**Kick-off: greenhouse pipe-rail washing robot**

We are a start-up that cleans greenhouses at crop change. Our crews wash growing gutters and roof glass by hand, which is slow, wet work. We need a self-propelled washer that rides on the heating pipes with one operator aboard. Three units must be with growers before this winter's change, so parts must be easy to get. After that we plan 30 a year. Aim for a build cost of €14,000 each and no more than €2,000 of one-off tooling.

What it meets on site:
- 51 mm heating pipes at 420 to 600 mm centres, their open ends lying on the concrete path; rows up to 100 m.
- Gutters 0.5 to 0.7 m either side of the row's middle. Jets must work from 0.25 to 1.1 m above the pipes.
- Roof glass that needs a spray at 3.3 m.
- The grower's pump on the path: 25 l/min, up to 100 bar.
- Doors 2.5 m high.

What it must do:
- Carry one person of 120 kg, with a standing height adjustable from 0.6 to 0.9 m. Side rails take 500 N sideways at any point.
- Return along a row at 55 m/min or more, and slow and stop by itself at the row's open end.
- Work a 12-hour day with no mains lead in the row.
- Stay within 1.0 m width with the jets drawn in, and within 3.5 m length when ready to wash, so that it can stand on the path.
- Weigh no more than 450 kg empty; one person moves it between rows.
- Survive its own spray, fertiliser residue and daily hosing: IP66 for the electrics.

Growers' own staff will adjust and service it with ordinary hand tools.

# The design

**Water, hose and weight**

The jets settle the layout first. Four size 030 nozzles take 22 l/min at 60 bar. A tank would add 220 kg for ten minutes of washing, so the water comes by hose. Dragging 100 m of filled hose, about 38 kg, at a friction of 0.6 costs some 220 N. A reel on board lays the hose down instead. I take 120 m of 17 mm hose on a 220 mm core, in a red cabinet behind the operator.

The reel's drive gives 20 N m, or 169 N of pull on the bare core. A swinging arm lays the hose between flanges 238 mm apart. The peak pull of 380 N, taken sideways 785 mm below the arm's pivot, puts 1.86 kN in the link on the 160 mm lever. On the 22 mm crank that is 41 N m, against the gearmotor's 45 N m peak.

**Riding pipes of any gauge**

Four flanged steel rollers of 100 mm slide along two axles 1508 mm apart. The front axle stands still and its rollers turn on ball bearings. The rear axle drives its rollers through long keys.

Rolling at 2% of 519 kg takes 102 N. With the hose's 169 N that makes 271 N, and the 500 W motor gives 19 N m / 0.05 m = 380 N. At 200 rpm it runs at 63 m/min. A gearbox around the axle would hang 40 mm above the path, so a 1:1 chain lifts the motor's shaft 151.5 mm above the axle.

At 600 mm gauge a rear roller carries about 1 kN, 175 mm outside its bearing: 175 N m. That is 114 MPa in the plain 25 mm seats. The sprocket's keyseat lies in the same bending, so there the axle is 28 mm thick, at 81 MPa before the notch. With only the nose on the pipes, each floor wheel carries about 0.95 kN, 243 mm out: 150 and 107 MPa. The axle is stainless 420; its fatigue life with notches and torque has still to be worked out.

Going nose first, an inductive sensor over the left pipe leads the front roller by 69 mm. From 10 m/min, slowing at 0.4 m/s², the trolley needs 35 mm. For backing out, a second sensor behind the tail bar leads the rear roller by 172 mm. It is set to the gauge by hand, in a slot; where it sees no pipe, the trolley backs only by the jog switch at the handles. A counting disc on the gearbox starts the slowing 3 m before either end.

On the path it stands on the front castors and two middle wheels near its balance point, so one person can swing it round. Floor wheels on the drive axle push it onto the pipes.

**A floor that rises**

A powered lift would spend money and battery on a few adjustments a day. I use one hand-lifted scissor over the battery tub, with a 1450 N gas spring, from 500 to 1000 mm. It doesn't lock itself: two pins hold it at five heights, and blocks carry it at the lowest. Nothing catches the deck if someone forgets them: missed. The pins must be sprung, to catch by themselves; where their springs sit in the moving rod, and how one person draws both pins back, has still to be worked out. Whether they also stop a deck already sinking under 120 kg is to be tested.

The worst case is the rider at the deck's rear edge at full height. The upper rollers then stand only 150 mm behind the pivots, so they carry 1200 × 598 / 150 = 4.8 kN. Half of that, 76 mm outside an arm, gives the 24 mm slide rod 134 MPa; a rider in the corner gives at most 268, before the deck's own weight. Arms and rods are S355, which at the rods' thickness yields at 345. So are the guard posts: 500 N sideways on the rail over a rear post puts 303 MPa into its 25 x 25 x 2 tube just above the gusset, too much for S235.

**Gutters and glass**

Each gutter nozzle hangs on an upright that slides in a sleeve, on a tube drawn out 350 mm by hand. If both tubes shared one bar, each could start only at the middle, and drawn out 350 mm it would have left a bar that ends at 306. So two crossbars lie one behind the other, and each tube keeps 156 mm of engagement.

For the roof, a fixed pole fails at the door. A mast with a knee tilts 55 degrees forward, and its outer sleeve climbs 840 mm in 70 mm steps. I estimate 300 N m at full tilt. The rope acts 1.16 m from the hinge, so it pulls about 260 N, well within a 250 kg hand winch. In the head, a small worm motor rocks two nozzles against each other through 90 degrees.

**Thirty a year**

The tooling limit rules out castings and pressed panels. Nearly everything is sawn tube and laser-cut, folded sheet, welded; jigs place the tubes' holes. Tubes that bolts clamp get welded sleeves, so they don't crush. The cost aim also keeps the chassis in powder-coated S235; stainless 304 is for the arms, mast and canopy frame, which stand in the spray. The drive axle and the rollers are turned from bar or billet. Drives, bearings, castors, swivels and valves are catalogue parts, which suits the winter date.

Cost decides the batteries too. Four 12 V, 70 Ah gel blocks weigh 86 kg where lithium would be lighter, but they are cheaper. They hold 3.36 kWh; twelve hours at an estimated mean of 225 W take 2.7 kWh.

**Lines that move, and building it**

The supply hose hangs in a loop behind the deck, and the mast's hose and cable have a slack loop at the knee. One conduit climbs from the tub to the control box. The stop button interrupts the supply of all four drives and lets the travel brake fall in.

Assembly runs upward: the coated chassis, axles and wheels, travel drive, batteries, the hood with its scissor, the cabinet, the reel from the open rear, the control box, arms, post, mast, canopy and, last, the remaining panels. With the platform at its highest, the two middle batteries lift straight out; the outer two need the strap's rods unscrewed first.

**Against the brief**

- Width 899 mm and length 3106 mm: met. With the mast lowered the canopy is highest, at 2.26 m: met, but the head then lies 2.5 m ahead of the nose.
- Mass: specified at 350 kg; my estimate by groups adds up to 399. Both are under 450; to be weighed.
- Gauge 420 to 600 mm: met, by hand, at the nominal sizes, with no travel to spare at either end. The growers must say how far their pipes stray, and the travel must grow by that. Over 530, castors and middle wheels must be drawn out. At 600 the pipe's crown lies 5.5 mm beyond the plain middle roller's end, so that roller bears on its edge; it must be longer, with its cheeks further out.
- Rows of 100 m: met with 120 m of hose.
- Gutters: jets reach 432 to 782 mm from the middle and 160 to 1229 mm above the pipes: met. The arms ride on the platform, so the extremes also fix the standing height (500 mm for jets at 0.25 m, 900 or more for 1.1 m), and the hose must then come out of its eye. Whether that suits the work is to be asked.
- Roof spray: the head reaches 3.68 m: met.
- Standing height 500 to 1000 mm in six steps: met. Two of the holes lie at 600 and 900, the ends of the asked range; at 640 and 880 they would miss both. The 120 kg rider: to be proof-loaded, with side stability at the narrowest gauge. There 500 N on a 1.1 m rail at the top step tips with 1030 N m, against 1069 with a centred rider and only 1007 once 100 m of hose, 30 kg, lie in the row: it falls over. Ballast up to 450 kg and riding at 900 mm would still leave 948 against 980 with a 60 kg rider 70 mm off the middle. EN 280 reckons with 200 N for a lone rider, 412 N m, which the trolley stands with 742 even at 350 kg; a plate on the crossbar forbids pulling harder on gutters or posts. That doesn't answer the 500 N: unless the buyer means it for strength alone, hold-downs under the pipes must be designed.
- Side rails, 500 N: met for the tubes' strength at their present height; the gussets' welds and the 3 mm deck under the posts must be calculated. The tipping above is not settled by that. Directly over a leg the handrail, with its 3 mm wall, sees 151 MPa; with 1.5 mm it would see 240, above annealed 304's yield. At mid-length the legs see 75 MPa and the top at most 112.
- The handrail's top is only 0.80 m above the tread, below the 1.1 m usual on work platforms, and the rear is open above a low toe board: missed. The safety assessment must settle both: it needs 1.1 m rails all round and a self-closing rear gate, with a second stop button inside them, because the first sits half a metre behind that gate. The guard posts must rise with the rail, or its longer legs see 400 MPa; then at 425 MPa themselves, they need a heavier section. That section, the gate's place beside the supply hose and the button's lead across the scissor have still to be worked out. The model that follows has none of the changes that this text, here or elsewhere, still asks for; rails, gate, stop button, pins, tipping and the priced parts list hold up its release.
- Return speed: 63 m/min by gearing, to be tested. So are the 12 hours and moving it by hand. The hours take 80% of new batteries' charge; the reserve for age and cold is not yet reckoned.
- Stop at the row's open end: met by the sums, to be tested on wet pipe. The trolley backs out, so a sensor at the nose alone would see the end only after the rear rollers had left the pipe. The count starts slowing it to 10 m/min 3 m before the tail's sensor runs off the pipe, and that sensor then stops it in 35 of its 172 mm. Wheel slip on the way in makes the slowing late; there is room for 1.6 m of it in a row.
- Pump: 22 l/min is within its flow. I estimate 28 bar of loss in the hose, so 88 bar at the pump; to be tested.
- IP66: the main drives are bought to it; the control box and the spray head are sealed for it, to be tested. Missed for the battery tub, which must be vented. Welded covers close the notches for the front rollers and the floor slots at the rails' ends, which would let spray in from below. Baffles that keep jets out of its vents but let charging gas escape have still to be worked out.
- Cost: not costed; a priced parts list must show the €14,000 before release. Welded tube, the hand lift, hand winch and gel batteries serve it. Tooling is limited to jigs and forms, also not costed, to be priced against €2,000.
- Three units this winter: no long-lead tooling; delivery dates still to be confirmed.
- Hand tools: met for the adjustments; the bearings in the front rollers and the head are pressed in, so I supply spare rollers and lids with them fitted. Fertiliser residue: to be tested.

design.py (build123d, millimetres) builds the pieces and their assembly, and ends with product, the parts list, where each made piece names the folder of its shop programs. Its other words: bodies: what moves as one, the first standing still; joins: how the copies of a body hold; joints: a tree, each at 0 in the pose drawn; stops: copies that meet at the end of a range; loops: pins that close a linkage; couples: gears, screws, belts and cables; rolls: how it runs on the floor; cables: drawn only; order: each copy with the way it comes from, and how far; show: about six seconds of the product at work; along: threaded on before the wire is fixed; carries: the load of its use; yearly: how many are made in a year; spec: the ratings, loads, sizes and flows of such a product; drives: what moves each axis; tools: tool points with their payload; unit: two parts of one bought reducer or screw. Part 1 of 7:

FILE: design.py
"""Pipe-rail washer for greenhouse gutters and roof glass. x runs across it, y from the nose to the rear, z up from the floor."""

import math
from collections import defaultdict

from build123d import *


X, Y, Z = Vector(1, 0, 0), Vector(0, 1, 0), Vector(0, 0, 1)
SIDES = (-1, 1)  # left, right


def sin(degrees):
    return math.sin(math.radians(degrees))


def cos(degrees):
    return math.cos(math.radians(degrees))


def tan(degrees):
    return math.tan(math.radians(degrees))


def polar(radius, degrees):
    return radius * cos(degrees), radius * sin(degrees)


def pitch_radius(teeth):
    """Of a sprocket."""
    return CHAIN_PITCH / 2 / sin(180 / teeth)


def grid(dx, dy):
    return [(i * dx / 2, j * dy / 2) for i in SIDES for j in SIDES]


def span(middle, width):
    return middle - width / 2, middle + width / 2


# ---------------------------------------------------------------- sizes

# Square tube: width, height, wall
T20, T25, T25_HEAVY = (20, 20, 1.5), (25, 25, 1.5), (25, 25, 2)
T30, T40, T45, T30_FLAT, T50_FLAT = (30, 30, 2), (40, 40, 2), (45, 45, 2), (30, 15, 1.5), (50, 20, 2)

# Round tube for the sleeves that are welded across a square tube where a bolt clamps it, and dressed flush: diameter, wall
SLEEVE = {6: (10, 1.5), 8: (14, 2.5), 10: (16, 2.5)}
SLEEVE_HOLE = {d: tube[0] + 0.2 for d, tube in SLEEVE.items()}
STAND_SLEEVE, BAR_SLEEVE, BAR_SLEEVE_BORE = (10, 1), (14, 3), 8.2

# Threads and their holes
PITCH = {3: 0.5, 4: 0.7, 5: 0.8, 6: 1, 8: 1.25, 10: 1.5, 12: 1.75}
CLEAR = {3: 3.4, 4: 4.5, 5: 5.5, 6: 6.6, 8: 9, 10: 11, 12: 13}
G14, G38, G_PITCH = 13.157, 16.662, 1.337  # ISO 228 G1/4 and G3/8
G38_CORE, PORT_DEPTH, NIPPLE = 15.25, 10, 9  # female and male thread of the water fittings
G18, G18_CORE, G18_PITCH = 9.728, 8.75, 0.907  # ISO 228 G1/8
PILOT, SMALL_PILOT = 3.8, 2.8  # for tapping screws of 4.8 and 3.5
WELD_NUT = {5: (10, 4), 6: (11, 5), 8: (14, 6.5), 10: (17, 8), 12: (19, 10), 16: (24, 13)}  # DIN 929: across flats, height
RIVET_NUT = {4: (6, 9, 1, (5.5, 10), 13), 8: (11, 16, 1.5, (8.5, 16.5), 16.5)}  # hole, head, its height, thread from and to, length
STUD_FLANGE, STUD_HOLE = 1, {5: 7, 6: 8}  # the foot of a weld stud, and the hole that clears it
BUSH_FLANGE, END_PLAY = 1, 0.3  # of a flanged bush

# Running gear
WHEEL_D = 180
AXLE_Z, AXLE_D = WHEEL_D / 2, 25
LENGTH, OVERHANG = 1768, 130  # of the chassis; from each end to its axle
FRONT_AXLE_Y, REAR_AXLE_Y = OVERHANG, LENGTH - OVERHANG
GAUGE, GAUGE_MIN, GAUGE_MAX = 500, 420, 600  # between the centres of 51 mm heating pipes
FLANGE_GAP = 26  # from a pipe's centre to the flange
ROLLER_D, ROLLER_FLANGE_D, ROLLER_HUB_D, ROLLER_FLANGE = 100, 130, 50, 8
ROLLER_TREAD, FRONT_TREAD, ROLLER_HOLES = 44, 48, (16, 36, 8)  # the holes lighten it: diameter, radius, count
ROLLER_BEARING, ROLLER_BORE, AXLE_SLIDE_D = (46.99, 12), 41, AXLE_D - 0.04  # two 6005 bearings are pressed into each front roller
COLLAR_D, COLLAR_W, COLLAR_SHOULDER, COLLAR_FLAT, COLLAR_SCREW_R = 50, 15, 1.5, 19, 19
COLLAR_MIDDLE, YOKE_SCREW_GAP = (COLLAR_W - COLLAR_SHOULDER) / 2, 20
COLLAR_FIXINGS, COLLAR_GRIP, COLLAR_THREAD = [polar(COLLAR_SCREW_R, a) for a in (-50, 50)], 9.5, 13
BEARING_X, BEARING_H, BEARING_BOLTS, BEARING_FOOT = 125, 36.5, 105, (38, 140, 15)  # UCP205
BEARING_RING, GRUB_Z = (-14.3, 19.8, 33.7), 15.5  # inner ring: from, to, diameter
PAD_T = 10
ROLLER_X, ROLLER_IN, ROLLER_OUT = (gauge / 2 - FLANGE_GAP for gauge in (GAUGE, GAUGE_MIN, GAUGE_MAX))
ROLLER_BACK = ROLLER_IN - BEARING_X - BEARING_RING[1]  # a rear roller's hub meets the bearing at the narrowest gauge
CIRCLIP_X = ROLLER_OUT + ROLLER_TREAD + COLLAR_W
BEARER_X, FRONT_AXLE_X = ROLLER_IN - ROLLER_FLANGE - COLLAR_W, ROLLER_OUT + FRONT_TREAD + COLLAR_W  # the front axle's two supports on each side
CIRCLIP, END_THREAD, FRONT_AXLE_THREAD = (23.9, 1.3), 18, 21  # DIN 471 groove: diameter, width
KEY, SMALL_KEY = (8, 7, 4), (6, 6, 3.5)  # DIN 6885: width, height, depth in the shaft
LONG_KEY, LONG_KEY_X, SHORT_KEY = 125, 267.5, 25
AXLE_MIDDLE_D, AXLE_TAPER_XS = 28, (90, 100)  # the drive axle between its bearings, and the taper down to their seats
FLOOR_WHEEL_X, FLOOR_WHEEL_W, FLOOR_WHEEL_DISH, WHEEL_SEAT_D = 350, 36, 5, 20
WHEEL_KEY_X, END_WASHER = FLOOR_WHEEL_X + 15.5, (8.4, 30, 4)
# On the path it stands on the front castors and the middle wheels, just behind its centre of mass, and is steered about them by hand.
# When the tail dips, the rear castors touch first. With the nose on the pipes it stands on the driven floor wheels, until the rear rollers take over.
TAIL_LIFT, CASTOR_LIFT = 4, 2.5  # the rear wheels and the rear castors clear the floor by this
FLOOR_WHEEL_D = WHEEL_D - 2 * TAIL_LIFT
MID_Y, MID_WHEEL_X, MID_HUB, MID_AXLE_D, MID_TUBE = 868, 304.5, 58, 20, (28, 4)
# The middle rollers clear pipes up to 60 high while the floor wheels are on the path, and carry it only over a higher rail end
MID_ROLLER_Y, MID_ROLLER_Z, MID_ROLLER_D, MID_ROLLER_X, MID_PIN_D = 932, 88, 68, 165, 20
CHEEK_X, CHEEK_T, MID_PIN_BAR, MID_PIN_THREAD = 295, 6, 25, 14
CASTOR_X, CASTOR_YS, CASTOR_D, CASTOR_W, CASTOR_TRAIL, CASTOR_DROP = 326, (285, 1465), 80, 35, 45, 65
CASTOR_TOE = (12, 7)  # front and rear castors, swivelled outward
FOOT_X, FOOT_Z, FOOT_D, FOOT_HEAD, FOOT_L, FOOT_BAR_Y = 318, 28, 40, 11, 80, 1056
# For gauges over 530 the nose feet are wound up above the pipes, and castors and middle wheels are drawn out beyond them
CASTOR_OUT, CASTOR_ARM, CASTOR_CLAMP_X, ARM_SEAT = 30, (200, 358), 270, (10, 8, 4)
STUB_OUT, STUB_FROM, STUB_CLAMP_X, STUB_D, STUB_COLLAR_D = 25, 200, 235, MID_AXLE_D - 0.3, 25
CASTOR_SEAT, STUB_SEAT = (CASTOR_CLAMP_X - CASTOR_OUT / 2, CASTOR_OUT + 8), (STUB_CLAMP_X - STUB_OUT / 2, STUB_OUT + 6)  # for a clamp bolt's tip: middle, length

# Chassis
SHEET = 3
FRAME_Z = AXLE_Z + BEARING_H + PAD_T  # underside of tray and rails
CROSS_Z, END_BAR_Z = FRAME_Z - T30[1] / 2, FRAME_Z - T30[1] - T40[1] / 2
WALL_Z, RAIL_TOP = FRAME_Z - T30[1], FRAME_Z + T40[1]
END_BAR_X, CASTOR_BAR_X = FRONT_AXLE_X + SHEET, 296
WALL_Y = 2  # the end walls stand this far back on their bars
TUB_FRONT, TUB_REAR = WALL_Y + SHEET, 1000
HOOD_X, HOOD_TOP = 202, 376
TRAY_X, TRAY_TOP, EAR_YS = HOOD_X - SHEET - RIVET_NUT[8][2] - 0.1, 245, (65, 200)
HOOD_SCREW_YS, HOOD_SCREW_Z = (35, 880), 214
ROLLER_NOTCH = (170, 52, 162)  # room for the rollers' flanges: from x, half length, up to z
RAIL_FRONT = 840
COVER_X, COVER_L, COVER_HIGH, COVER_LOW = HOOD_X + 2, 200, 175, 147
MOUNT_X, MOUNT_ZS, MOUNT_BOLT_X = 181, (157, 355), 140
MOUNT_BAR = (15, 30)
HATCH_W, HATCH_YS, HATCH_LID, HATCH_T = 292, (190, 762), (306, 612), 4
HATCH_Y = sum(HATCH_YS) / 2
HATCH_SCREWS = grid(250, HATCH_LID[1] - 18)
FUSE_HATCH_AT, FUSE_HATCH, FUSE_LID, FUSE_LID_SCREWS = (65, 106), (130, 100), (170, 120), [(-76, 0), (76, 0)]
RAIL_SENSOR_D, RAIL_SENSOR_L, RAIL_SENSOR_AHEAD, RAIL_SENSOR_GAP, SENSOR_NUT = 30, 70, 69, 14, (36, 5)
TAIL_SENSOR_OUT, SENSOR_PLATE, SENSOR_PLATE_Z = 42, (148, 68), END_BAR_Z + 10  # a second rail sensor stands this far behind the tail bar
LID_SCREWS = [(u + x, v + y) for (u, v), screws in (((0, HATCH_Y), HATCH_SCREWS), (FUSE_HATCH_AT, FUSE_LID_SCREWS)) for x, y in screws]
SENSOR_GLAND_AT, PEDAL_GLAND_AT = (-178, 52), (-45, 70)

# Batteries: four blocks of 21.5 kg stand upright in a row, so that one person lifts each by its handles
BATTERY, BATTERY_Y, BATTERY_GAPS, TERMINAL, TERMINAL_CAP = (260, 168, 208), 483, (0, 12), (105, 55, 16, 6), (24, 16)  # a terminal's x, y, diameter, height
BATTERY_CABLE_D = 7
STRAP_BOLT = BATTERY[1] + sum(BATTERY_GAPS) / 2  # a rod in a rubber sleeve stands between the blocks of each pair
BATTERY_YS = [y for pair in span(BATTERY_Y, 2 * STRAP_BOLT) for y in span(pair, BATTERY[1] + BATTERY_GAPS[1])]
TRIM_BACK, CLEAT_H, CLEAT_L, BATTERY_STOP_L = 4, 25, 660, 190
ROW_W, ROW_L = BATTERY[0] + 2 * TRIM_BACK, BATTERY_YS[-1] - BATTERY_YS[0] + BATTERY[1] + 2 * TRIM_BACK
BATTERY_Z = FRAME_Z + SHEET
STRAP_W, STRAP_L, BATTERY_STRAP_T, STRAP_ROD_L, STRAP_T = 40, 480, 5, 235, 2
STRAP_BOLTS = [(0, y) for y in span(BATTERY_Y, 2 * STRAP_BOLT)]
FUSE_AT, FUSE_BOLTS, FUSE_BOX = (69, 260), (76, 97), (94, 116, 50)
SOCKET_AT, SOCKET_SCREWS, PLUG_OUT = (150, 298), 34, 21
CONDUIT_AT = (924, 318)  # y and z on the hood's right side
CHARGER, CHARGER_X, CHARGER_Y, CHARGER_SCREWS = (245, 218, 320), 95, 899, 130
CHARGER_EAR_X, CHARGER_EAR_Y, CHARGER_STRAP_Z = 244, 803, 507

# Travel drive
CHAIN_X, CHAIN_PITCH, CHAIN_LINKS, TEETH = 70, 12.7, 54, 15  # 08B-1
CHAIN_CENTRES = (CHAIN_LINKS - TEETH) * CHAIN_PITCH / 2
MOTOR_PLATE_T, GEARBOX_FOOT, GEARBOX_BOLTS, WORM_H, OUTPUT_H = 10, (110, 100, 8), (92, 70), 55, 95
OUTPUT_KEY, HUB_SCREW_Z = 60, 12
TRAVEL_Z = FRAME_Z + MOTOR_PLATE_T + OUTPUT_H
CHAIN_SLOPE = math.degrees(math.asin((TRAVEL_Z - AXLE_Z) / CHAIN_CENTRES))
TRAVEL_Y = REAR_AXLE_Y - CHAIN_CENTRES * cos(CHAIN_SLOPE)
GUARD_X, GUARD_T, GUARD_TOP, GUARD_YS, GUARD_SCREW_YS = 106, 1.5, 285, (1395, 1686), (1415, 1640)
SKIRT_X, SKIRT_FRONT, SKIRT_FOOT = CHAIN_X - 20, 1505, 115
GUARD_SLOPE, GUARD_UPSTAND, SKIRT_LIP = 45, 20, 6  # its back falls with the chain, under the hose that runs from the reel to the guide roller
GUARD_KNEE_Y = GUARD_YS[1] - (GUARD_TOP - SKIRT_FOOT) / tan(GUARD_SLOPE)
# Two sensors, a quarter of a vane's pitch out of step, read the vanes of a disc on the gearbox's shaft: an edge every 20 mm of travel, with its direction
COUNT_VANES, COUNT_DISC, COUNT_SPACER, COUNTER_R, COUNTER_GAP = 4, (32, 78), 12, 29, 2  # the disc's root and tip diameters
OUTPUT_END = OUTPUT_KEY + 16
COUNTERS_AT = [Vector(TRAVEL_Y, TRAVEL_Z) + polar(COUNTER_R, k * 0.75 * 360 / COUNT_VANES - CHAIN_SLOPE) for k in (0, 1)]

# Cabinet
POST_X, CAB_FRONT_Y, CAB_REAR_Y, CAB_TOP, FRONT_POST_TOP = 215, 1029, LENGTH - 15, 1266, 1310
CAB_IN, CAB_OUT = POST_X - 15, POST_X + 15
CAB_LEVELS = (RAIL_TOP + 15, 574, 1075, CAB_TOP - 15)
PANEL_T, SIDE_SCREW_YS, PANEL_SCREW_X, REAR_SCREW_ZS = 2, (1120, 1408, 1696), 138, (1108, 1218)
STAND_YS, STAND_TOP = (1150, 1355), 1380
CLIP_ZS, CLIP_Y, CLIP_REACH, CLIP_HEIGHT, CONDUIT_D, CONDUIT_GLAND = (378, 605, 823, 1038, 1247), CAB_FRONT_Y + 5, 23, 15.5, 25, 32
CONDUIT_X, CANOPY_KNOB_Z = CAB_OUT + CLIP_HEIGHT, 1290
SUPPLY_AT, ROOF_GROMMETS, GROMMET_HOLE = (-170, 700), ((70, 1090), (-20, 1450)), 30
HANDLE_Z, HANDLE_L, HANDLE_OUT, HANDLE_D, HANDLE_BOLTS = 790, 350, 100, 20, 260
HOOK_Z, HOOK_D, HOOK_L, HOOK_DROP, HOOK_SCREWS = 378, 8, 495, 14, 50

# Reel and hose guide
SHELF_T = 6
REEL_Y, REEL_Z = (CAB_FRONT_Y + CAB_REAR_Y) / 2, CAB_LEVELS[1] + 15 + SHELF_T + BEARING_H
REEL_W, REEL_D, CORE_D, REEL_T, COIL_D, HOSE_D = 238, 670, 220, 1.5, 460, 17
HOOP_D, RIBS, RIB_H = 8, 5, 9
REEL_BEARING_XS, REEL_SHAFT, REEL_PORT_X = (-174, 179), (-189, 198), -75  # the ribs pass 25 or more from both pillow blocks and shelves, the gap for a finger
REEL_TEETH, REEL_LINKS, REEL_CENTRES = 34, 114, 567  # 08B-1; 88 rpm winds 65 m/min on the bare core
REEL_MOTOR_X, REEL_BEARER_GAP, JACK_L = 78, 80, 60  # the gearbox stands on four jack screws: 5 down to close the chain, 14 up for 2% of wear
REEL_MOTOR_Z, REEL_PLATE_TOP, REEL_CHAIN_X = REEL_Z + REEL_CENTRES, CAB_LEVELS[2] + T30[1] / 2, REEL_MOTOR_X + CHAIN_X
SWIVEL_PORT_Z, SWIVEL_W, TORQUE_PIN_L, TORQUE_LUG_Y, TORQUE_HOLE, REEL_BORE = 19, 44, 40, 50, 12, 10
GOOSENECK_PATH, GOOSENECK_FROM, GOOSENECK_SOCKET = (14, 2, (56, 22), (147,), 28), 6, (14.2, 9)  # it brings the hose's one screw joint up to the core's window
CORE_OPENINGS = ((70, (35, 90)), (24, (90, 140)))  # width and angles: a window for the spanner, and a slot where the hose comes out
REEL_GUARD_X, REEL_GUARD_T, REEL_GUARD_YS, REEL_GUARD_ZS = 137, 2, (1296, 1530, 1730), (215, 930)
REEL_GUARD_SCREW_X, REEL_GUARD_SCREW_ZS, REEL_GUARD_NOTCH = 122, (450, 860), (152, 1690, 330)
JOG_AT = (168, 940)  # in the guard's rear face, beside the right handle
GUIDE_BAR_X, GUIDE_BAR_Y, GUIDE_BAR_Z, BAR_BRACKET = 192, LENGTH - T25[0] / 2, 1015, (50, 60, 16)  # the bracket's width, height and slot
# The reel's pull taken square to the side, 169 N rated and 380 N peak, asks 18 and 41 N m of the guide's gearbox, and puts 830 and 1870 N in its link
GUIDE_Z, GUIDE_PIN_L, GUIDE_LEVER, GUIDE_LEVER_T, GUIDE_THROW = CAB_LEVELS[2], 100, 160, 10, 22
GUIDE_GEARBOX, GUIDE_HOLES, GUIDE_PLATE_T, GUIDE_SHAFT_D, GUIDE_KEY = (80, 97, 56, 30), grid(54, 44), 8, 14, (5, 5, 3)  # size 030: length, height, width, centres of worm and wheel
GUIDE_CRANK_Z, GUIDE_CRANK_T, GUIDE_CRANK_HUB, GUIDE_LINK_T, LINK_PIN_L, ANGLE_SCREWS = GUIDE_GEARBOX[2] + 3, 15, 30, 8, 10, [(0, y) for y in span(0, 38)]
GUIDE_CRANK_BORE, GUIDE_LINK_BORE = GUIDE_SHAFT_D + 0.02, 10.05
GUIDE_NUT_Y = CAB_REAR_Y - T30[0] / 2 - WELD_NUT[10][1]
GUIDE_BEARER_Y, GUIDE_GAP = GUIDE_NUT_Y - GUIDE_PIN_L + T30[0] / 2, GUIDE_PIN_L - T30[0]
GUIDE_ARM_Y, GUIDE_ARM_ZS, GUIDE_ARM_LEAN = 1716, (325, GUIDE_Z + 18), 3  # the arm leans back from its hub, clear of a full drum
CHEEK_RISE, KEEPER_AT = 70, (-45, -37)  # from the roller's axis
GUIDE_ROLLER_AT, GUIDE_ROLLER_RIM, IDLER_BORE = (1748, 290), [(38, 4), (56, 16.5), (56, 24.5)], 10.2
CRANK_T, MOTOR_BORE = 10, 8.02
SMALL_MOTOR, SMALL_MOTOR_HOLES = (58, 40, 33), [(x, y) for x in (-35, 13) for y in (-15, 15)]

# Scissor and platform
DECK_W, DECK_L, DECK_FRONT = 392, 620, 12
DECK_HEIGHT, DECK_LOW, DECK_HIGH = 753, 500, 1000
DECK_LOCKS = (600, 695, DECK_HEIGHT, 900, DECK_HIGH)  # heights at which the pins go in
TREAD, TREAD_T, TREAD_Y, TREAD_CELL, TREAD_BAR = (340, 544), 1, 314, 30, (20, 1.5, 1)
PEDAL, PEDAL_Y, PEDAL_BASE_T = (60, 104, 14), 145, 2
PEDAL_LEAD_Y, PEDAL_LEAD_HOLE, TIE_FROM_END = 125, 11, 75  # its lead leaves through the deck, and is tied along the scissor's arms
LEAD_LOOP_R, LEAD_LOOP_CLEAR = 30, 8  # it loops round their pivot, clear of the inner arm's edges
DECK_EYE_X, DECK_EYE_H = -98, 22  # the supply hose slides in this eye as the platform rises
TREAD_SCREWS, TREAD_CORNER, PEDAL_SCREWS = grid(304, 516), 18, [(0, y - TREAD_Y) for y in span(PEDAL_Y, PEDAL[1] - 13)]
DECK_TABS = (126, 22, 8)  # under its front edge: x, width, height
TRACK_ROLLER, TRACK_PLAY = (15, 35, 19), 0.6  # NATR 15 needle track rollers: bore, outside, width
CHANNEL, DECK_LIP = TRACK_ROLLER[1] + TRACK_PLAY + 2 * SHEET, 25
DECK_TOP = DECK_HEIGHT - TREAD_T
BASE_X, BASE_FLANGE, BASE_FRONT, BASE_REAR = 184, 30, TUB_FRONT + SHEET, 634
RISER_X, RISER_Z = BASE_X - T30_FLAT[0] / 2, HOOD_TOP + T30_FLAT[1] / 2
PIVOT_Y, PIVOT_Z = 34, HOOD_TOP + T30_FLAT[1] + CHANNEL / 2
ARM_L, ARM_T, ARM_END_R, ARM_MID_R = 586, 10, 16.5, 22
OUTER_X = 95
INNER_X = OUTER_X - 2.8 - ARM_T
LOW_ROD_D, ROD_D = 22, 24  # for the rider on the deck's rear edge at full height
JOURNAL_D, JOURNAL_L, JOURNAL_GROOVE, LOCK_D = TRACK_ROLLER[0] - 0.02, TRACK_ROLLER[2] + 2.5, (14.3, 1.1), 10  # DIN 471 groove: diameter, width
CENTRE_D, CENTRE_L, CENTRE_BOSS, CENTRE_BUSH_D, THRUST_WASHER = 16, 40, (28, 24), 18, (16.2, 28, 2.5)  # the pivots at the arms' crossing
CENTRE_BORE = CENTRE_D + 0.02
PIVOT_HOLE, PIVOT_SEAT, PIVOT_THREAD = 10.1, 6, 22
LOCK_HOLE, LOCK_DEPTH, LOCK_GROOVE = LOCK_D + 0.2, 38, (12, (26.5, 30.5))  # the groove takes the pin's ball: diameter, depths
LOW_ROD_X, TOP_ROD_X = BASE_X - SHEET - 0.5, DECK_W / 2 - SHEET - 0.5
# With the platform pinned at its highest, the studs are the gas spring's open length apart: there it is slipped on and off without load
SPRING_X, OUTER_STUD, INNER_STUD = -128, (ARM_L / 2 - 50, -14), (ARM_L / 2 + 269, 0)
SPRING_LENGTHS, SPRING_TUBE_D, SPRING_ROD_D, SPRING_NECK, SPRING_EYE = (220, 320), 28, 14, 26, (10.3, 20, 12)  # shut and open; the eye's hole, outside and width
STUD_PIN_D, STUD_GROOVE = 10, (9, 1.15)


def scissor_angle(height):
    """The arms' slope with the tread at this height."""
    return math.degrees(math.asin((height - TREAD_T - CHANNEL / 2 - PIVOT_Z) / ARM_L))


def roller_y(height):
    return PIVOT_Y + ARM_L * cos(scissor_angle(height))


SLOPE, TRACK_Y, TOP_PIVOT_Z = scissor_angle(DECK_HEIGHT), roller_y(DECK_HEIGHT), DECK_TOP - CHANNEL / 2
STOP = (10, 20, DECK_LOW - TREAD_T - CHANNEL - PIVOT_Z - CHANNEL / 2)
STOP_X, STOP_YS, TOP_STOP_Y = 178, (70, 590), roller_y(DECK_HIGH) - TRACK_ROLLER[1] / 2 - 7.5  # a nut in each track stops the lift
DECK_POST_X, GUARD_POST_X, GUARD_POST_YS, GUARD_POST_TOP, KNEE_RAIL_Z = 181, 183, (65.5, 600), 1365, 1157
HANDRAIL_D, HANDRAIL_TOP, HANDRAIL_FOOT, HANDRAIL_BOLT_Z = 20, 1545, 1250, 1295
POST_DRAIN_D, POST_DRAIN_X, GUSSET = 8, 178, (55, 25)  # the gussets' size and step

# Side arms; the left one is the right one turned half round, behind it
BAR_YS, BAR_Z, BAR_FROM, BAR_TO = (38, 8), 1373, -215, 306
STUB_L, STUB_BOLT_Z, REACH_SCREW_XS, RATTLE_SCREW_X = 100, 1310, (220, 187), 130
UPRIGHT_X, SWIVEL_X, SWIVEL_OUT, REACH_OUT = 397, 362, 30, 350
REACH_END = SWIVEL_X + (UPRIGHT_X - 15 - SWIVEL_X - 12.5 * sin(SWIVEL_OUT)) / cos(SWIVEL_OUT)  # its corner stops the swivel
BUTTON_D, BUTTON_HOLES, REACH_BUTTON_X = 8, (8.3, 8.5), -80  # snap buttons end the slides' travel
SLEEVE_ZS, SLEEVE_SCREW_ZS = (1185, 1403), (1210, 1335)
UPRIGHT_ZS, UPRIGHT_HOLES = (870, 1692), range(1095, 1540, 45)
NOZZLE_X, NOZZLE_D, NOZZLE_L, BRACKET_T, BRACKET_H, HOSE_TAB_Z = 432, 35, 128, 2, 35, 1610
NOZZLE_BOLT_Z, GRIP_TUBE = UPRIGHT_ZS[0] + 20, (22, 1.5)

# Post, winch and mast
MOUNT_Y = WALL_Y - T30[0] / 2
MAST_POST_Y, MAST_POST_FOOT, JIB_Z, BRACE_Z, BRACE_LEAN = WALL_Y - T30[0] - 20, 105, 1455, 1055, 30  # the post's foot reaches below the mast's heel
JIB_TOP, POST_FRONT = JIB_Z + 20, MAST_POST_Y - 20
TILT_Z, TILT, KNEE, KNEE_Z, MAST_Y = 237, 55, 15, 1430, -467.5
HINGE = ((MAST_POST_Y - MAST_Y) * cos(KNEE) + (TILT_Z - KNEE_Z) * sin(KNEE), (TILT_Z - KNEE_Z) * cos(KNEE) - (MAST_POST_Y - MAST_Y) * sin(KNEE))  # across and along the leg
LEG_L = ((HINGE[0] + 20) * cos(KNEE + TILT) - 20) / sin(KNEE + TILT) - HINGE[1]  # its heel meets the post at full tilt
FOOT_BOLTS, FOOT_PLATE_X, PLATE_T = (-1130, -1200), 23.5, 4
MAST_SLEEVE_Z, MAST_TOP, INDEX_Z, INDEX_STEP, INDEX_HOLES = 1560, 2716, 1590, 70, 13
INDEX_TRAVEL, STOP_ROD_L, STOP_PLATE_Z = (INDEX_HOLES - 1) * INDEX_STEP, 880, MAST_TOP - 13
ROPE_EYE_Z, EYE_RISE, SHEAVE_D, FORK = 1500, 18, 50, (-330, 1440, 1545)
SHEAVE_AT, FORK_RISE, ROPE_END_L = (-352, 1545), 18, 58  # 83 of free rope from the eye's centre, for a thimble and ferrule that reach 58
SHEAVE_RIM = [(SHEAVE_D - 8, 2), (SHEAVE_D, 5), (SHEAVE_D, 7), (22, 7), (22, 19.5)]
WINCH_Y, WINCH_PLATE_T, WINCH_BOLTS, DRUM_H, CRANK_AT, WINCH_RATIO = -118, 5, (58, 70), 77, (56, 105), 4
WINCH_Z, DRUM_D, ROPE_D = JIB_TOP + WINCH_PLATE_T, 56, 4
PROP_Y, PROP_ZS, PROP_ROD_ZS, PROP_KNOB_Z = -188, (1568, 1915), (1568, 2083), 1887
MANIFOLD, MANIFOLD_AT, MANIFOLD_ZS, MANIFOLD_SCREWS = 36, (-60, POST_FRONT - PLATE_T - 18, 1325), (-46, 34), (-18, 14)
GALLERY_D = 8
# Four nozzles of size 030 take 22 l/min at 60 bar, which loses 28 bar in the 120 m hose. The pump is set to 88 bar, so the relief valve's 100 holds with any valves shut
JET_D = 1.1
HOSE_EYE_X, SLEEVE_EYE_ZS, LEG_EYE_X, LEG_EYES, EYE_HOLE = 66, (1640, 2360), 42, (-110, -1060), 25
EYE_GAP = HOSE_D + 0.5
TEE_AT, TEE_STEM, TEE_ARMS = (12, -422, 2550), 23, (-22, 38)
VALVE_L, NIPPLE_HEX, HOSE_END, ELBOW, FILTER_L = 34, 7, 56, (37, 28), 70
SLEEVE_TIE_ZS, LEG_TIES, HEAD_CABLE_D, HEAD_CABLE_Y = (1612, 2028, 2330, 2608), (-160, -430, -742, -1090), 7, -12

# Roof head; its own z points forward from the ring's rear edge
HEAD_Y, HEAD_Z, HEAD_D, RING_D, RING_T, RING_L = -609, 2838, 226, 224, 3, 45
LID_FLOOR, LID_RIM, LID_FACE, LID_STEP_D, LID_RECESS_D, SPIGOT = 51, 57, 66, 160, 204, 8
REAR_FLOOR, REAR_FACE, SPIGOT_D, SPIGOT_GROOVE = -15, -23, RING_D - 2 * RING_T - 0.1, (2, 6)
SPIGOT_ROOT, RING_STOCK = RING_D - 2 * RING_T - 4.8, 4  # squeezes a 3 mm O-ring by a fifth; the ring is rolled thicker, and bored once its seam is welded
RING_LEAD_IN = (0.7, 2)  # for the O-rings, at both ends of its bore: depth, length
TIE_SCREWS = [polar(92, a) for a in (5, 125, 240)]
BOSS_AT, BOSS_D, BREATHER_AT, GLAND_ANGLE, VENT_ANGLE = (46, 62), 62, (28, 27), 198, 155
RING_PLUGS = [(56, RING_L / 2), *[(-38, z) for z in span(RING_L / 2, 16)]]  # angle and z
BREATHER, HEAD_BEARING = (12, 1.5), (23.99, 5)  # M12 x 1.5; the 6802 bearing is pressed in
TAB, TAB_BOLTS = (20, 40, 165), (-134, -155)
MODULE, GEAR_TEETH, GEAR_W, GEAR_HUB, BACKLASH, MESH_ANGLE = 1.5, 20, 8, (25, 18), 0.1, 141
SHAFTS = [(0, 0), polar(MODULE * GEAR_TEETH, MESH_ANGLE)]
SHAFT_D, SHAFT_BORE, SHAFT_ZS, SHAFT_PORT = 15, 4, (-36, 110), 9
HUB_BORE, LINK_BORE = SHAFT_D + 0.02, 6.05
SHAFT_HOLE, BEARING_RELIEF, V_RING_L, SEAL_CAP = SHAFT_D + 1, (20, 1), 7.7, (26, 22.5, 14)  # the cap: outside, inside, length
LANCE_IN, LANCE_THREADS = 10, (18, 9)  # M10 x 1 at both ends
LANCE_D, LANCE_R, LANCE_ANGLES, LANCE_BEND, LANCE_LEG, LANCE_STEMS = 10, 20, (146, 18), 83, 93, (87, 57)
FEED_D, FEED_NECK, FEED_L, STAY_W, STAY_SCREWS = 26, 6, 46, 64, [(-20, -36), (20, -36)]  # the lances' swivels and their stay
HEAD_MOTOR_AT, CRANK_R, LINK_L, LEVER_R, CRANK_ANGLE = (38, -52), 17, 62, 24, 100
CRANK_Z, LINK_Z, LEVER_Z, LINK_T, GEAR_Z = 22.5, 33, 37.5, 4, -8
GEAR_BOSS = (17.8, REAR_FLOOR - GEAR_Z)  # bears on the rear bearing's inner ring: diameter, end
CRANK_PIN = Vector(HEAD_MOTOR_AT) + Vector(polar(CRANK_R, CRANK_ANGLE))
LEVER_ANGLE = math.degrees(math.atan2(CRANK_PIN.Y, CRANK_PIN.X) + math.acos((CRANK_PIN.length**2 + LEVER_R**2 - LINK_L**2) / (2 * CRANK_PIN.length * LEVER_R)))
LEVER_PIN = Vector(polar(LEVER_R, LEVER_ANGLE))

# Canopy
ROOF_Z, ROOF_X, ROOF_REAR, RIDGE_Y, CANOPY_FOOT = 2244, 224, CAB_FRONT_Y + 13, 30, 400
CANOPY_TRAVEL, CANOPY_BUTTON_Z = 700, 500
SCREEN_LEAN, SCREEN_L, GLAZING_T = 30, 350, 2
WING_ROOT, WING_L, WING_DROP, KNEE_BRACE, BRACE_W = 238, 126, 27, 210, 16
BRACE_SPACER = ROOF_X + T20[0] / 2 - POST_X - T25[0] / 2
ROOF_SCREW_YS, SCREEN_SCREWS = (90, 535, 980), (-50, -300)
REST_Z = ROOF_Z - (SCREEN_L - 3) * cos(SCREEN_LEAN) - 7 * sin(SCREEN_LEAN) - 3  # under the screen's bottom bar

# Control box; its own origin is under the middle of its front
BOX_X, BOX_FRONT, BOX_L, BOX_H, BOX_T = 132, 1098, 274, 174, 1.5
GASKET_T, GASKET_SQUEEZED = 6, 4
BOX_BOLTS = [(x, y - BOX_FRONT) for x in (-105, 105) for y in STAND_YS]
LID_SCREW_YS, LID_SCREW_Z, SOUNDER_AT = (40, 234), BOX_H - 7, (88, 122)
CONTROLS = {"Speed knob": (-95, 56), "Direction switch": (-52, 62), "Stop button": (-4, 68), "Start button": (93, 104), "Battery gauge": (93, 62)}
PANEL_HOLE, GLAND_HOLE = 22.3, {d: d + 0.3 for d in (12, 16, 20, CONDUIT_GLAND)}
REAR_GLANDS, ISOLATOR_AT, FLOOR_GLAND = ((CONDUIT_GLAND, 35, 45), (20, -10, 70), (16, -42, 45), (12, -42, 85)), (-85, 75), (70, 26)
BOX_PLATE_T = 6
BOARD, BOARD_AT, BOARD_HOLES, SPACER = (130, 90, 1.6), (-30, 70), [(x, y) for x in (-60, 0, 60) for y in (-40, 40)], 7
BOARD_PLUGS = {"J1": (-48, 35), "J3": (-28, 35), "J4": (-14, 35), "J5": (9, 35), "J6": (23, 35), "J10": (42, 35), "J7": (-51, -37), "J2": (-16, -37), "J8": (9, -37), "J9": (38, -37),
               "J11": (42, -25), "J12": (-33, -37), "J13": (-40, -26)}
CONTROLLERS, CONTROLLER, CONTROLLER_SCREWS = ((-65, 185), (15, 185)), (70, 110, 34), 100
CONTACTOR_AT, CONTACTOR, CONTACTOR_SCREWS = (90, 135), (44, 66, 60), 56
DEVICE_SCREWS = [(x, y + s * gap / 2) for (x, y), gap in (*[(p, CONTROLLER_SCREWS) for p in CONTROLLERS], (CONTACTOR_AT, CONTACTOR_SCREWS)) for s in SIDES]


# ---------------------------------------------------------------- features

def at(x, y, z, up=Z, right=None):
    """A place whose z axis points along up."""
    return Location(Plane((x, y, z), x_dir=right or (Y if abs(up.X) > 0.99 else X), z_dir=up))


def block(xs, ys, zs, mode=Mode.ADD):
    """A box between these limits."""
    with Locations((min(xs), min(ys), min(zs))):
        Box(*(abs(b - a) for a, b in (xs, ys, zs)), align=Align.MIN, mode=mode)


def rod(d, start, end, *places, mode=Mode.ADD):
    """A cylinder along the z axis, or along that of each place."""
    with Locations(*[place * Pos(0, 0, (start + end) / 2) for place in places or [Location()]]):
        Cylinder(d / 2, abs(end - start), mode=mode)


def bore(d, start, end, *places):
    rod(d, start, end, *places, mode=Mode.SUBTRACT)


def drill(d, depth, places, thread=0, thread_depth=0):
    """Blind holes with the drill's point, down from each place; their mouths may be tapped."""
    mouth = [(thread, 0), (thread, -thread_depth), (d, -thread_depth)] if thread else [(d, 0)]
    with BuildPart(mode=Mode.PRIVATE) as hole:
        spin((0, 0), *mouth, (d, -depth), (0, -depth - d / 2 / tan(59)))
    with Locations(*places):
        add(hole.part, mode=Mode.SUBTRACT)


def tap(d, depth, places):
    """Blind holes with a coarse metric thread."""
    drill(round(d - PITCH[d], 1), depth + 2 * PITCH[d], places, d, depth)


def both_ends(z):
    """The two end faces of a shaft that reaches from -z to z."""
    return [at(0, 0, s * z, s * Z) for s in SIDES]


def holes(d, *centres):
    """Round holes in the open sketch."""
    with Locations(*centres):
        Circle(d / 2, mode=Mode.SUBTRACT)


def hexagon(flats, start, end, mode=Mode.ADD):
    with BuildSketch(Plane.XY.offset(start), mode=Mode.PRIVATE) as outline:
        RegularPolygon(flats / 2, 6, major_radius=False)
    extrude(outline.sketch, amount=end - start, mode=mode)


def spin(*corners):
    """Revolves an outline of (diameter, z) corners about z."""
    with BuildSketch(Plane.XZ, mode=Mode.PRIVATE) as half:
        Polygon(*[(d / 2, z) for d, z in corners], align=None)
    revolve(half.sketch, Axis.Z)


def mirrored(corners):
    """The outline of a piece that is the same at both ends, from the corners of its +z half."""
    return [(d, -z) for d, z in corners[::-1]] + corners


def lobes(*circles):
    """A sketch: circles (x, y, radius) joined by their common tangents, in anticlockwise order."""
    with BuildSketch(mode=Mode.PRIVATE) as outline:
        touch = []
        for (x0, y0, r0), (x1, y1, r1) in zip(circles, circles[1:] + circles[:1]):
            out = math.degrees(math.atan2(y1 - y0, x1 - x0) - math.acos((r0 - r1) / math.hypot(x1 - x0, y1 - y0)))
            touch += [Vector(x0, y0) + polar(r0, out), Vector(x1, y1) + polar(r1, out)]
        Polygon(*touch, align=None)
        for x, y, r in circles:
            with Locations((x, y)):
                Circle(r)
    return outline.sketch


def fold(corners, t, plane, start, end, radius=None):
    """Folded sheet: its middle runs through the corners on plane, and it reaches from start to end across them."""
    points = [Vector(p) for p in corners]
    lefts = [Z.cross(b - a).normalized() for a, b in zip(points, points[1:])]
    out = [(a + b) / (1 + a.dot(b)) * t / 2 for a, b in zip(lefts[:1] + lefts, lefts + lefts[-1:])]
    with BuildSketch(mode=Mode.PRIVATE) as strip:
        Polygon(*[p - o for p, o in zip(points, out)], *[p + o for p, o in zip(points, out)][::-1], align=None)
        for p, o, a, b in zip(points[1:], out[1:], lefts, lefts[1:]):
            inward = o if a.cross(b).Z > 0 else -o
            fillet(strip.vertices().sort_by_distance(p + inward)[0], radius or t)
            fillet(strip.vertices().sort_by_distance(p - inward)[0], (radius or t) + t)
    across = Vector(*(abs(v) for v in plane.z_dir))
    extrude(Pos(across * start) * (plane * strip.sketch), amount=end - start, dir=across)


def through(way, d, *places):
    """Holes across a tube, through both walls."""
    return [(side * way, d, s) for s in places for side in SIDES]


def into(way, d, *places):
    """Holes in that wall of a tube which faces way."""
    return [(way, d, s) for s in places]


def square_tube(size, axis, start, end, drilled=(), mitres=(0, 0)):
    """Box section along axis. A mitre leans the cut about x: it moves along the axis by its tangent times the section's y."""
    w, h, wall = size
    frame, spare = Plane(at(0, 0, 0, axis)), [2 * h * bool(lean) for lean in mitres]
    with BuildPart() as tube:
        with BuildSketch(frame.offset(start - spare[0])):
            RectangleRounded(w, h, 2 * wall)
            RectangleRounded(w - 2 * wall, h - 2 * wall, wall, mode=Mode.SUBTRACT)
        extrude(amount=end - start + sum(spare))
        for s, lean, keep in zip((start, end), mitres, (Keep.TOP, Keep.BOTTOM)):
            if lean:
                split(bisect_by=Plane(axis * s, z_dir=axis * cos(lean) - frame.y_dir * sin(lean)), keep=keep)
        for d in {d for _, d, _ in drilled}:
            bore(d, min(w, h) / 4, w, *[at(*(axis * s), way) for way, hole, s in drilled if hole == d])
    return tube.part


def bent(d, wall, feeds, bends, radius):
    """Tube or rod that starts along z and bends toward x: straight feeds, with a bend of so many degrees between each two."""
    with BuildPart() as piece:
        with BuildLine() as path:
            run = Line((0, 0, 0), Z * feeds[0])
            for feed, angle in zip(feeds[1:], bends):
                centre = run @ 1 + Y.cross(run % 1) * radius
                arc = TangentArc(run @ 1, centre + (run @ 1 - centre).rotate(Axis.Y, angle), tangent=run % 1)
                run = Line(arc @ 1, arc @ 1 + (arc % 1) * feed)
        with BuildSketch():
            Circle(d / 2)
            if wall:
                holes(d - 2 * wall, (0, 0))
        sweep(path=path.wire())
    return piece.part


def far_end(path):
    """The place where a tube with one bend ends."""
    _, _, (first, second), (angle,), radius = path
    return Pos(radius, 0, first) * Rot(0, angle, 0) * Pos(-radius, 0, second)


def round_tube(size, length, hole=None):
    """Centred on the origin, along z."""
    d, wall = size
    with BuildPart() as tube:
        rod(d, *span(0, length))
        bore(hole or d - 2 * wall, *span(0, length))
    return tube.part


def keyseat(key, length, z, shaft_d):
    """A round-ended seat for a parallel key, on the +x side of a shaft along z."""
    with BuildSketch(Plane.YZ.offset(shaft_d / 2 - key[2]), mode=Mode.PRIVATE) as seat:
        with Locations((0, z)):
            SlotOverall(length, key[0], rotation=90)
    extrude(seat.sketch, amount=key[1], mode=Mode.SUBTRACT)


def keyway(key, shaft_d, start, end):
    """The matching groove in a hub."""
    block((0, shaft_d / 2 + key[1] - key[2] + 0.3), span(0, key[0] + 0.04), (start, end), Mode.SUBTRACT)


# ---------------------------------------------------------------- chassis

def make_tray():
    """The battery tray is the chassis' backbone."""
    x, low, ear = TRAY_X - SHEET / 2, TRAY_TOP - FRAME_Z, MOUNT_ZS[1] + MOUNT_BAR[1] / 2 - FRAME_Z
    with BuildPart() as tray:
        fold([(-x, ear), (-x, SHEET / 2), (x, SHEET / 2), (x, ear)], SHEET, Plane.XZ, TUB_FRONT, TUB_REAR - SHEET)
        with BuildSketch(Plane.YZ):
            Polygon((EAR_YS[0], ear), (EAR_YS[1], low), (TUB_REAR, low), (TUB_REAR, ear), align=None)
        extrude(amount=HOOD_X, both=True, mode=Mode.SUBTRACT)
        for s in SIDES:
            roller_notch(s)
            block(span(s * BEARING_X, T40[0]), (RAIL_FRONT - 17, TUB_REAR), (0, SHEET), Mode.SUBTRACT)  # for a rail and its plug
            bore(10, 0, SHEET, Pos(s * (ROW_W / 2 + 25), BATTERY_Y))  # drain
        bore(CLEAR[8], 0, SHEET, *map(Pos, STRAP_BOLTS))
        bore(GLAND_HOLE[12], 0, SHEET, Pos(SENSOR_GLAND_AT))
        hood_screw_holes(RIVET_NUT[8][0])
    return tray.part


def roller_notch(side):
    x, half, top = ROLLER_NOTCH
    block((side * x, side * HOOD_X), span(FRONT_AXLE_Y, 2 * half), (0, top - FRAME_Z), Mode.SUBTRACT)


def hood_screw_holes(d):
    for y in HOOD_SCREW_YS:
        bore(d, -HOOD_X, HOOD_X, at(0, y, HOOD_SCREW_Z - FRAME_Z, X))


def end_wall_outline(x, top, corner):
    """An end wall with a wing that closes each roller cover."""
    right = [(END_BAR_X, WALL_Z), (END_BAR_X, COVER_LOW), (COVER_X, COVER_HIGH), (x, COVER_HIGH)] + [(x, top)] * bool(corner)
    with BuildSketch(mode=Mode.PRIVATE) as wall:
        Polygon(*right, *[(-u, v) for u, v in right[::-1]], align=None)
        if corner:
            fillet(wall.vertices().group_by(Axis.Y)[-1], corner)
    return wall.sketch


def make_front_wall():
    with BuildPart() as wall:
        with BuildSketch():
            add(end_wall_outline(HOOD_X, HOOD_TOP, 2 * SHEET))
            holes(CLEAR[10], *[(s * MOUNT_BOLT_X, z) for s in SIDES for z in MOUNT_ZS])
            holes(CLEAR[6], *[Vector(FUSE_AT) + p for p in grid(*FUSE_BOLTS)])
            holes(16, SOCKET_AT)
            holes(CLEAR[4], *[Vector(SOCKET_AT) + (0, s * SOCKET_SCREWS / 2) for s in SIDES])
        extrude(amount=SHEET)
    return wall.part


def make_tail_wall():
    with BuildPart() as wall:
        extrude(end_wall_outline(HOOD_X, COVER_HIGH, 0), amount=SHEET)
    return wall.part


def make_sensor_plate():
    """Behind the tail bar; the rail sensor is set to the gauge in its slot"""
    with BuildPart() as plate:
        with BuildSketch():
            RectangleRounded(*SENSOR_PLATE, 3, align=(Align.CENTER, Align.MIN))
            with Locations((0, TAIL_SENSOR_OUT)):
                SlotCenterToCenter((GAUGE_MAX - GAUGE_MIN) / 2, RAIL_SENSOR_D + 0.5, mode=Mode.SUBTRACT)
        extrude(amount=SHEET)
    return plate.part


def make_notch_cover():
    """Closes the tub over a front roller's notch; z = 0 is the tray's underside."""
    x, half, top = ROLLER_NOTCH
    wall, roof = TRAY_X - SHEET, top - FRAME_Z + SHEET
    with BuildPart() as cover:
        fold([(x - SHEET / 2, SHEET), (x - SHEET / 2, roof - SHEET / 2), (wall, roof - SHEET / 2)], SHEET, Plane.XZ, -half, half)
        with BuildSketch(Plane.XZ.offset(half), Plane.XZ.offset(-half - SHEET)):
            Polygon((x - SHEET, SHEET), (wall - SHEET, SHEET), (wall, 2 * SHEET), (wall, roof), (x - SHEET, roof), align=None)
        extrude(amount=SHEET)
    return cover.part


def make_slot_plate():
    """Under the tray, it closes the floor's slot ahead of a rail"""
    with BuildPart() as plate:
        with BuildSketch():
            RectangleRounded(T40[0] + 10, 30, 3)
        extrude(amount=SHEET)
    return plate.part


def make_rear_wall():
    """Closes the tub, and ties the rails to the tray"""
    with BuildPart() as wall:
        with BuildSketch() as outline:
            Rectangle(2 * TRAY_X, HOOD_TOP - SHEET - 0.5 - FRAME_Z, align=(Align.CENTER, Align.MIN))
            fillet(outline.vertices().group_by(Axis.Y)[-1], 2 * SHEET)
            with Locations((-BEARING_X, 0), (BEARING_X, 0)):
                Rectangle(T40[0] + 0.4, 2 * T40[1], mode=Mode.SUBTRACT)
            with Locations((0, 190)), GridLocations(40, 0, 7, 1):
                SlotOverall(50, 8, rotation=90, mode=Mode.SUBTRACT)  # battery vents
        extrude(amount=SHEET)
    return wall.part


def make_nose_bar():
    return square_tube(T40, X, -END_BAR_X, END_BAR_X, through(Z, CLEAR[10], -FOOT_X, FOOT_X))


def make_tail_bar():
    return square_tube(T40, X, -END_BAR_X, END_BAR_X)


def make_castor_bar():
    return square_tube(T30, X, -CASTOR_BAR_X, CASTOR_BAR_X, into(-Z, CLEAR[8], -CASTOR_CLAMP_X, CASTOR_CLAMP_X))


def make_castor_arm():
    """Slides along z in a castor bar; the clamp bolt's tip stands in its seat, and so ends the travel. It is thinner than the bar"""
    w = T25[0]
    with BuildPart() as arm:
        with BuildSketch(Plane.XY.offset(CASTOR_ARM[0])):
            RectangleRounded(w, w, 2)
        extrude(amount=CASTOR_ARM[1] - CASTOR_ARM[0])
        keyseat(ARM_SEAT, CASTOR_SEAT[1], CASTOR_SEAT[0], w)
        bore(CLEAR[10], -w, w, at(0, 0, CASTOR_X, X))
    return arm.part


def make_foot_bar():
    return square_tube(T30, X, -END_BAR_X, END_BAR_X, through(Z, SLEEVE_HOLE[10], -FOOT_X, FOOT_X))

def make_middle_beam():
    return square_tube(T30, X, -CHEEK_X, CHEEK_X, into(-Z, 4, 0))


def make_castor_sleeve():
    return round_tube(SLEEVE[10], T30[1])


def make_rail():
    bolts = through(Z, SLEEVE_HOLE[8], CAB_FRONT_Y, CAB_REAR_Y) + into(-Z, CLEAR[10], *span(REAR_AXLE_Y, BEARING_BOLTS))
    return square_tube(T40, Y, RAIL_FRONT, LENGTH - TUB_FRONT, bolts + into(Z, PILOT, *GUARD_SCREW_YS))


def make_rail_sleeve():
    return round_tube(SLEEVE[8], T40[1])


def make_mount_bar():
    """Behind the front wall, from ear to ear."""
    with BuildPart() as bar:
        block(span(0, 2 * (TRAY_X - SHEET)), (0, MOUNT_BAR[0]), span(0, MOUNT_BAR[1]))
        bore(10, 0, MOUNT_BAR[0], *[at(s * MOUNT_BOLT_X, 0, 0, Y) for s in SIDES])
    return bar.part


def roller_cover(side, axle_turns):
    """The sloping cover over a rail roller; y runs from the end wall inward, z = 0 is the axle."""
    slope = math.degrees(math.atan2(COVER_HIGH - COVER_LOW, END_BAR_X - COVER_X))
    x, sink, foot = END_BAR_X - SHEET / 2, SHEET / 2 / cos(slope) + AXLE_Z, END_BAR_Z - T40[1] / 2 - AXLE_Z
    with BuildPart() as cover:
        fold([(side * COVER_X, COVER_HIGH - sink), (side * x, COVER_LOW + SHEET / 2 * tan(slope) - sink), (side * x, foot)], SHEET, Plane.XZ, 0, COVER_L)
        block(span(side * x, SHEET), (0, T40[0] - TUB_FRONT), (foot, WALL_Z - AXLE_Z), Mode.SUBTRACT)  # the end bar
        with BuildSketch(Plane.YZ.offset(side * x)):
            with Locations((OVERHANG - TUB_FRONT, -20 * axle_turns)):
                if axle_turns:
                    SlotCenterToCenter(40, AXLE_D + 3, rotation=90)  # the axle comes up from below
                else:
                    Circle(CLEAR[10] / 2)  # for the bolt in the axle's end
        extrude(amount=SHEET, both=True, mode=Mode.SUBTRACT)
    return cover.part


def make_left_cover():
    return roller_cover(-1, False)


def make_right_cover():
    return roller_cover(1, False)


def make_left_tail_cover():
    return roller_cover(1, True)


def make_right_tail_cover():
    return roller_cover(-1, True)


def make_axle_cheek():
    """Carries the middle axle, at its origin, and the middle rollers' pin."""
    pin, top = (MID_ROLLER_Y - MID_Y, MID_ROLLER_Z - AXLE_Z), FRAME_Z - AXLE_Z
    with BuildPart() as cheek:
        with BuildSketch() as outline:
            Polygon((-22, -22), (pin[0] + 18, pin[1] - 18), (pin[0] + 18, pin[1] + 18), (22, top + 5), (-22, top + 5), align=None)
            fillet(outline.vertices(), 5)
            holes(MID_TUBE[0] + 0.2, (0, 0))
            holes(CLEAR[8], pin)
        extrude(amount=CHEEK_T)
    return cheek.part


def make_axle_bearer():
    """A beam from the front wall to the castor bar."""
    front, rear, top, low, slot = TUB_FRONT - FRONT_AXLE_Y, CASTOR_YS[0] - T30[0] / 2 - FRONT_AXLE_Y, FRAME_Z - AXLE_Z, WALL_Z - AXLE_Z, AXLE_D + 0.2
    with BuildPart() as bearer:
        with BuildSketch():
            Polygon((front, top), (front, low), (T40[0] - FRONT_AXLE_Y, low), (-25, -15), (25, -15), (rear, low), (rear, top), align=None)
            with Locations((0, AXLE_D / 2 - 40)):
                SlotOverall(80, slot, rotation=90, mode=Mode.SUBTRACT)
        extrude(amount=PAD_T)
    return bearer.part


def make_rear_pad():
    """A pillow block hangs under it"""
    with BuildPart() as pad:
        with BuildSketch():
            RectangleRounded(BEARING_FOOT[0] - 8, BEARING_FOOT[1], 3)
            holes(10, *[(0, y) for y in span(0, BEARING_BOLTS)])
        extrude(amount=PAD_T)
    return pad.part


def gearbox_plate(width, length):
    with BuildPart() as plate:
        with BuildSketch():
            RectangleRounded(width, length, 3)
            holes(8, *grid(*GEARBOX_BOLTS))
        extrude(amount=MOTOR_PLATE_T)
    return plate.part


def make_travel_plate():
    return gearbox_plate(2 * BEARING_X - T40[0], GEARBOX_FOOT[1])


def make_hood():
    x, top = HOOD_X - SHEET / 2, HOOD_TOP - FRAME_Z - SHEET / 2
    with BuildPart() as hood:
        fold([(-x, 0), (-x, top), (x, top), (x, 0)], SHEET, Plane.XZ, TUB_FRONT, TUB_REAR)
        for s in SIDES:
            roller_notch(s)
            bore(CLEAR[8], -SHEET, SHEET, Pos(CHARGER_X + s * CHARGER_SCREWS / 2, CHARGER_Y, top))
        bore(20, -SHEET, SHEET, Pos(CHARGER_X, CHARGER_Y, top))  # the charger's lead
        bore(GLAND_HOLE[CONDUIT_GLAND], 0, HOOD_X, at(0, CONDUIT_AT[0], CONDUIT_AT[1] - FRAME_Z, X))
        hood_screw_holes(CLEAR[8])
        with BuildSketch(Plane.XY.offset(top)):  # the hatches for batteries and fuses
            with Locations((0, HATCH_Y)):
                RectangleRounded(HATCH_W, HATCH_YS[1] - HATCH_YS[0], 6)
            with Locations(PEDAL_GLAND_AT):
                Circle(GLAND_HOLE[12] / 2)
            with Locations(FUSE_HATCH_AT):
                RectangleRounded(*FUSE_HATCH, 6)
            with Locations(*LID_SCREWS):
                Circle(CLEAR[6] / 2)
        extrude(amount=SHEET, both=True, mode=Mode.SUBTRACT)
    return hood.part


def hood_lid(size, screws):
    with BuildPart() as lid:
        with BuildSketch():
            RectangleRounded(*size, 6)
            holes(CLEAR[6], *screws)
        extrude(amount=HATCH_T)
    return lid.part


def make_hatch_lid():
    """With the platform at its highest, the whole scissor stands ahead of the opening, and the two middle batteries lift straight out. The outer two slide there once the rods are unscrewed"""
    return hood_lid(HATCH_LID, HATCH_SCREWS)


def make_fuse_lid():
    return hood_lid(FUSE_LID, FUSE_LID_SCREWS)


def make_battery_strap():
    """Two nuts, just under the hatch, draw it down on the batteries"""
    with BuildPart() as strap:
        with BuildSketch():
            RectangleRounded(STRAP_W, STRAP_L, 4)
            holes(CLEAR[8], *[(0, s * STRAP_BOLT) for s in SIDES])
        extrude(amount=BATTERY_STRAP_T)
    return strap.part


def battery_fence(length):
    """Stands edgewise on the tray's floor, beside the batteries."""
    with BuildPart() as strip:
        with BuildSketch() as outline:
            Rectangle(length, CLEAT_H, align=(Align.CENTER, Align.MIN))
            fillet(outline.vertices().group_by(Axis.Y)[-1], 5)
        extrude(amount=SHEET)
    return strip.part


def make_battery_cleat():
    """The batteries slide along between two"""
    return battery_fence(CLEAT_L)


def make_battery_stop():
    return battery_fence(BATTERY_STOP_L)


def make_charger_strap():
    """From the charger's ear, at its origin, back to the cabinet's post."""
    x, end = CAB_OUT + STRAP_T / 2 - CHARGER_EAR_X, CLIP_Y - CHARGER_EAR_Y
    with BuildPart() as strap:
        fold([(10, STRAP_T / 2), (x, STRAP_T / 2), (x, end + 10)], STRAP_T, Plane.XY, -20, 20)
        bore(CLEAR[5], 0, STRAP_T, at(0, 0, 0, Y))
        bore(STUD_HOLE[5], -STRAP_T, STRAP_T, at(x, end, 0, X))
    return strap.part


def make_chain_guard():
    t, top, knee, rear = GUARD_T, GUARD_TOP - RAIL_TOP, GUARD_KNEE_Y, GUARD_YS[1]
    on_slope = lambda z: (knee + (top - z) / tan(GUARD_SLOPE), z)
    with BuildPart() as guard:
        fold([(BEARING_X + 12, t / 2), (GUARD_X + t / 2, t / 2), (GUARD_X + t / 2, top - t / 2), (SKIRT_X, top - t / 2)], t, Plane.XZ, *GUARD_YS)
        with BuildSketch(Plane.YZ):
            Polygon((knee, top), (knee, top - 3 * t), on_slope(top - 3 * t), on_slope(GUARD_UPSTAND), (rear, GUARD_UPSTAND), (rear, top), align=None)
        extrude(amount=BEARING_X, mode=Mode.SUBTRACT)
        for y in GUARD_SCREW_YS:
            bore(CLEAR[5], 0, t, Pos(BEARING_X, y))
        bore(12.5, 0, t, *[at(GUARD_X, p.X, p.Y - RAIL_TOP, X) for p in COUNTERS_AT])
    return guard.part


def make_count_disc():
    """Vanes and gaps are 23 wide at the sensors' 12 mm faces, and the chain lies 14 behind them"""
    (root, tip), half = COUNT_DISC, 90 / COUNT_VANES
    with BuildPart() as disc:
        with BuildSketch():
            Circle(tip / 2)
            with PolarLocations(0, COUNT_VANES):
                Polygon((0, 0), polar(tip, -half), polar(tip, half), align=None, mode=Mode.SUBTRACT)
            Circle(root / 2)
            holes(8.4, (0, 0))
        extrude(amount=SHEET)
    return disc.part


def make_guard_skirt():
    """Closes the chain guard toward the middle and the rear"""
    t, slope = GUARD_T, Pos(0, GUARD_YS[1], SKIRT_FOOT) * Rot(90 - GUARD_SLOPE, 0, 0)
    up_to = lambda z: (z - SKIRT_FOOT) / sin(GUARD_SLOPE)
    ends = SKIRT_LIP, up_to(GUARD_TOP) - 2 * t
    with BuildPart(mode=Mode.PRIVATE) as back:
        fold([(SKIRT_X + t / 2, -SKIRT_LIP), (SKIRT_X + t / 2, -t / 2), (GUARD_X, -t / 2)], t, Plane.XY, *ends)
        block((GUARD_X - 7, GUARD_X), (-t, 0), (0, up_to(RAIL_TOP + 2 * t)), Mode.SUBTRACT)  # for the rail
    low, high = ((slope * Pos(0, -SKIRT_LIP, end)).position for end in ends)
    with BuildPart() as skirt:
        with BuildSketch(Plane.YZ.offset(SKIRT_X)):
            Polygon((SKIRT_FRONT, low.Z), (low.Y, low.Z), (high.Y, high.Z), (SKIRT_FRONT, high.Z), align=None)
        extrude(amount=t)
        add(slope * back.part)
    return skirt.part


# ---------------------------------------------------------------- axles and wheels

def make_front_axle():
    """It stands still between the bearers and the covers' sides, and the rollers turn on it."""
    with BuildPart() as axle:
        spin(*mirrored([(AXLE_D, BEARER_X), (AXLE_SLIDE_D, BEARER_X + 2), (AXLE_SLIDE_D, FRONT_AXLE_X - 1), (AXLE_SLIDE_D - 2, FRONT_AXLE_X), (0, FRONT_AXLE_X)]))
        tap(10, FRONT_AXLE_THREAD, both_ends(FRONT_AXLE_X))
    return axle.part
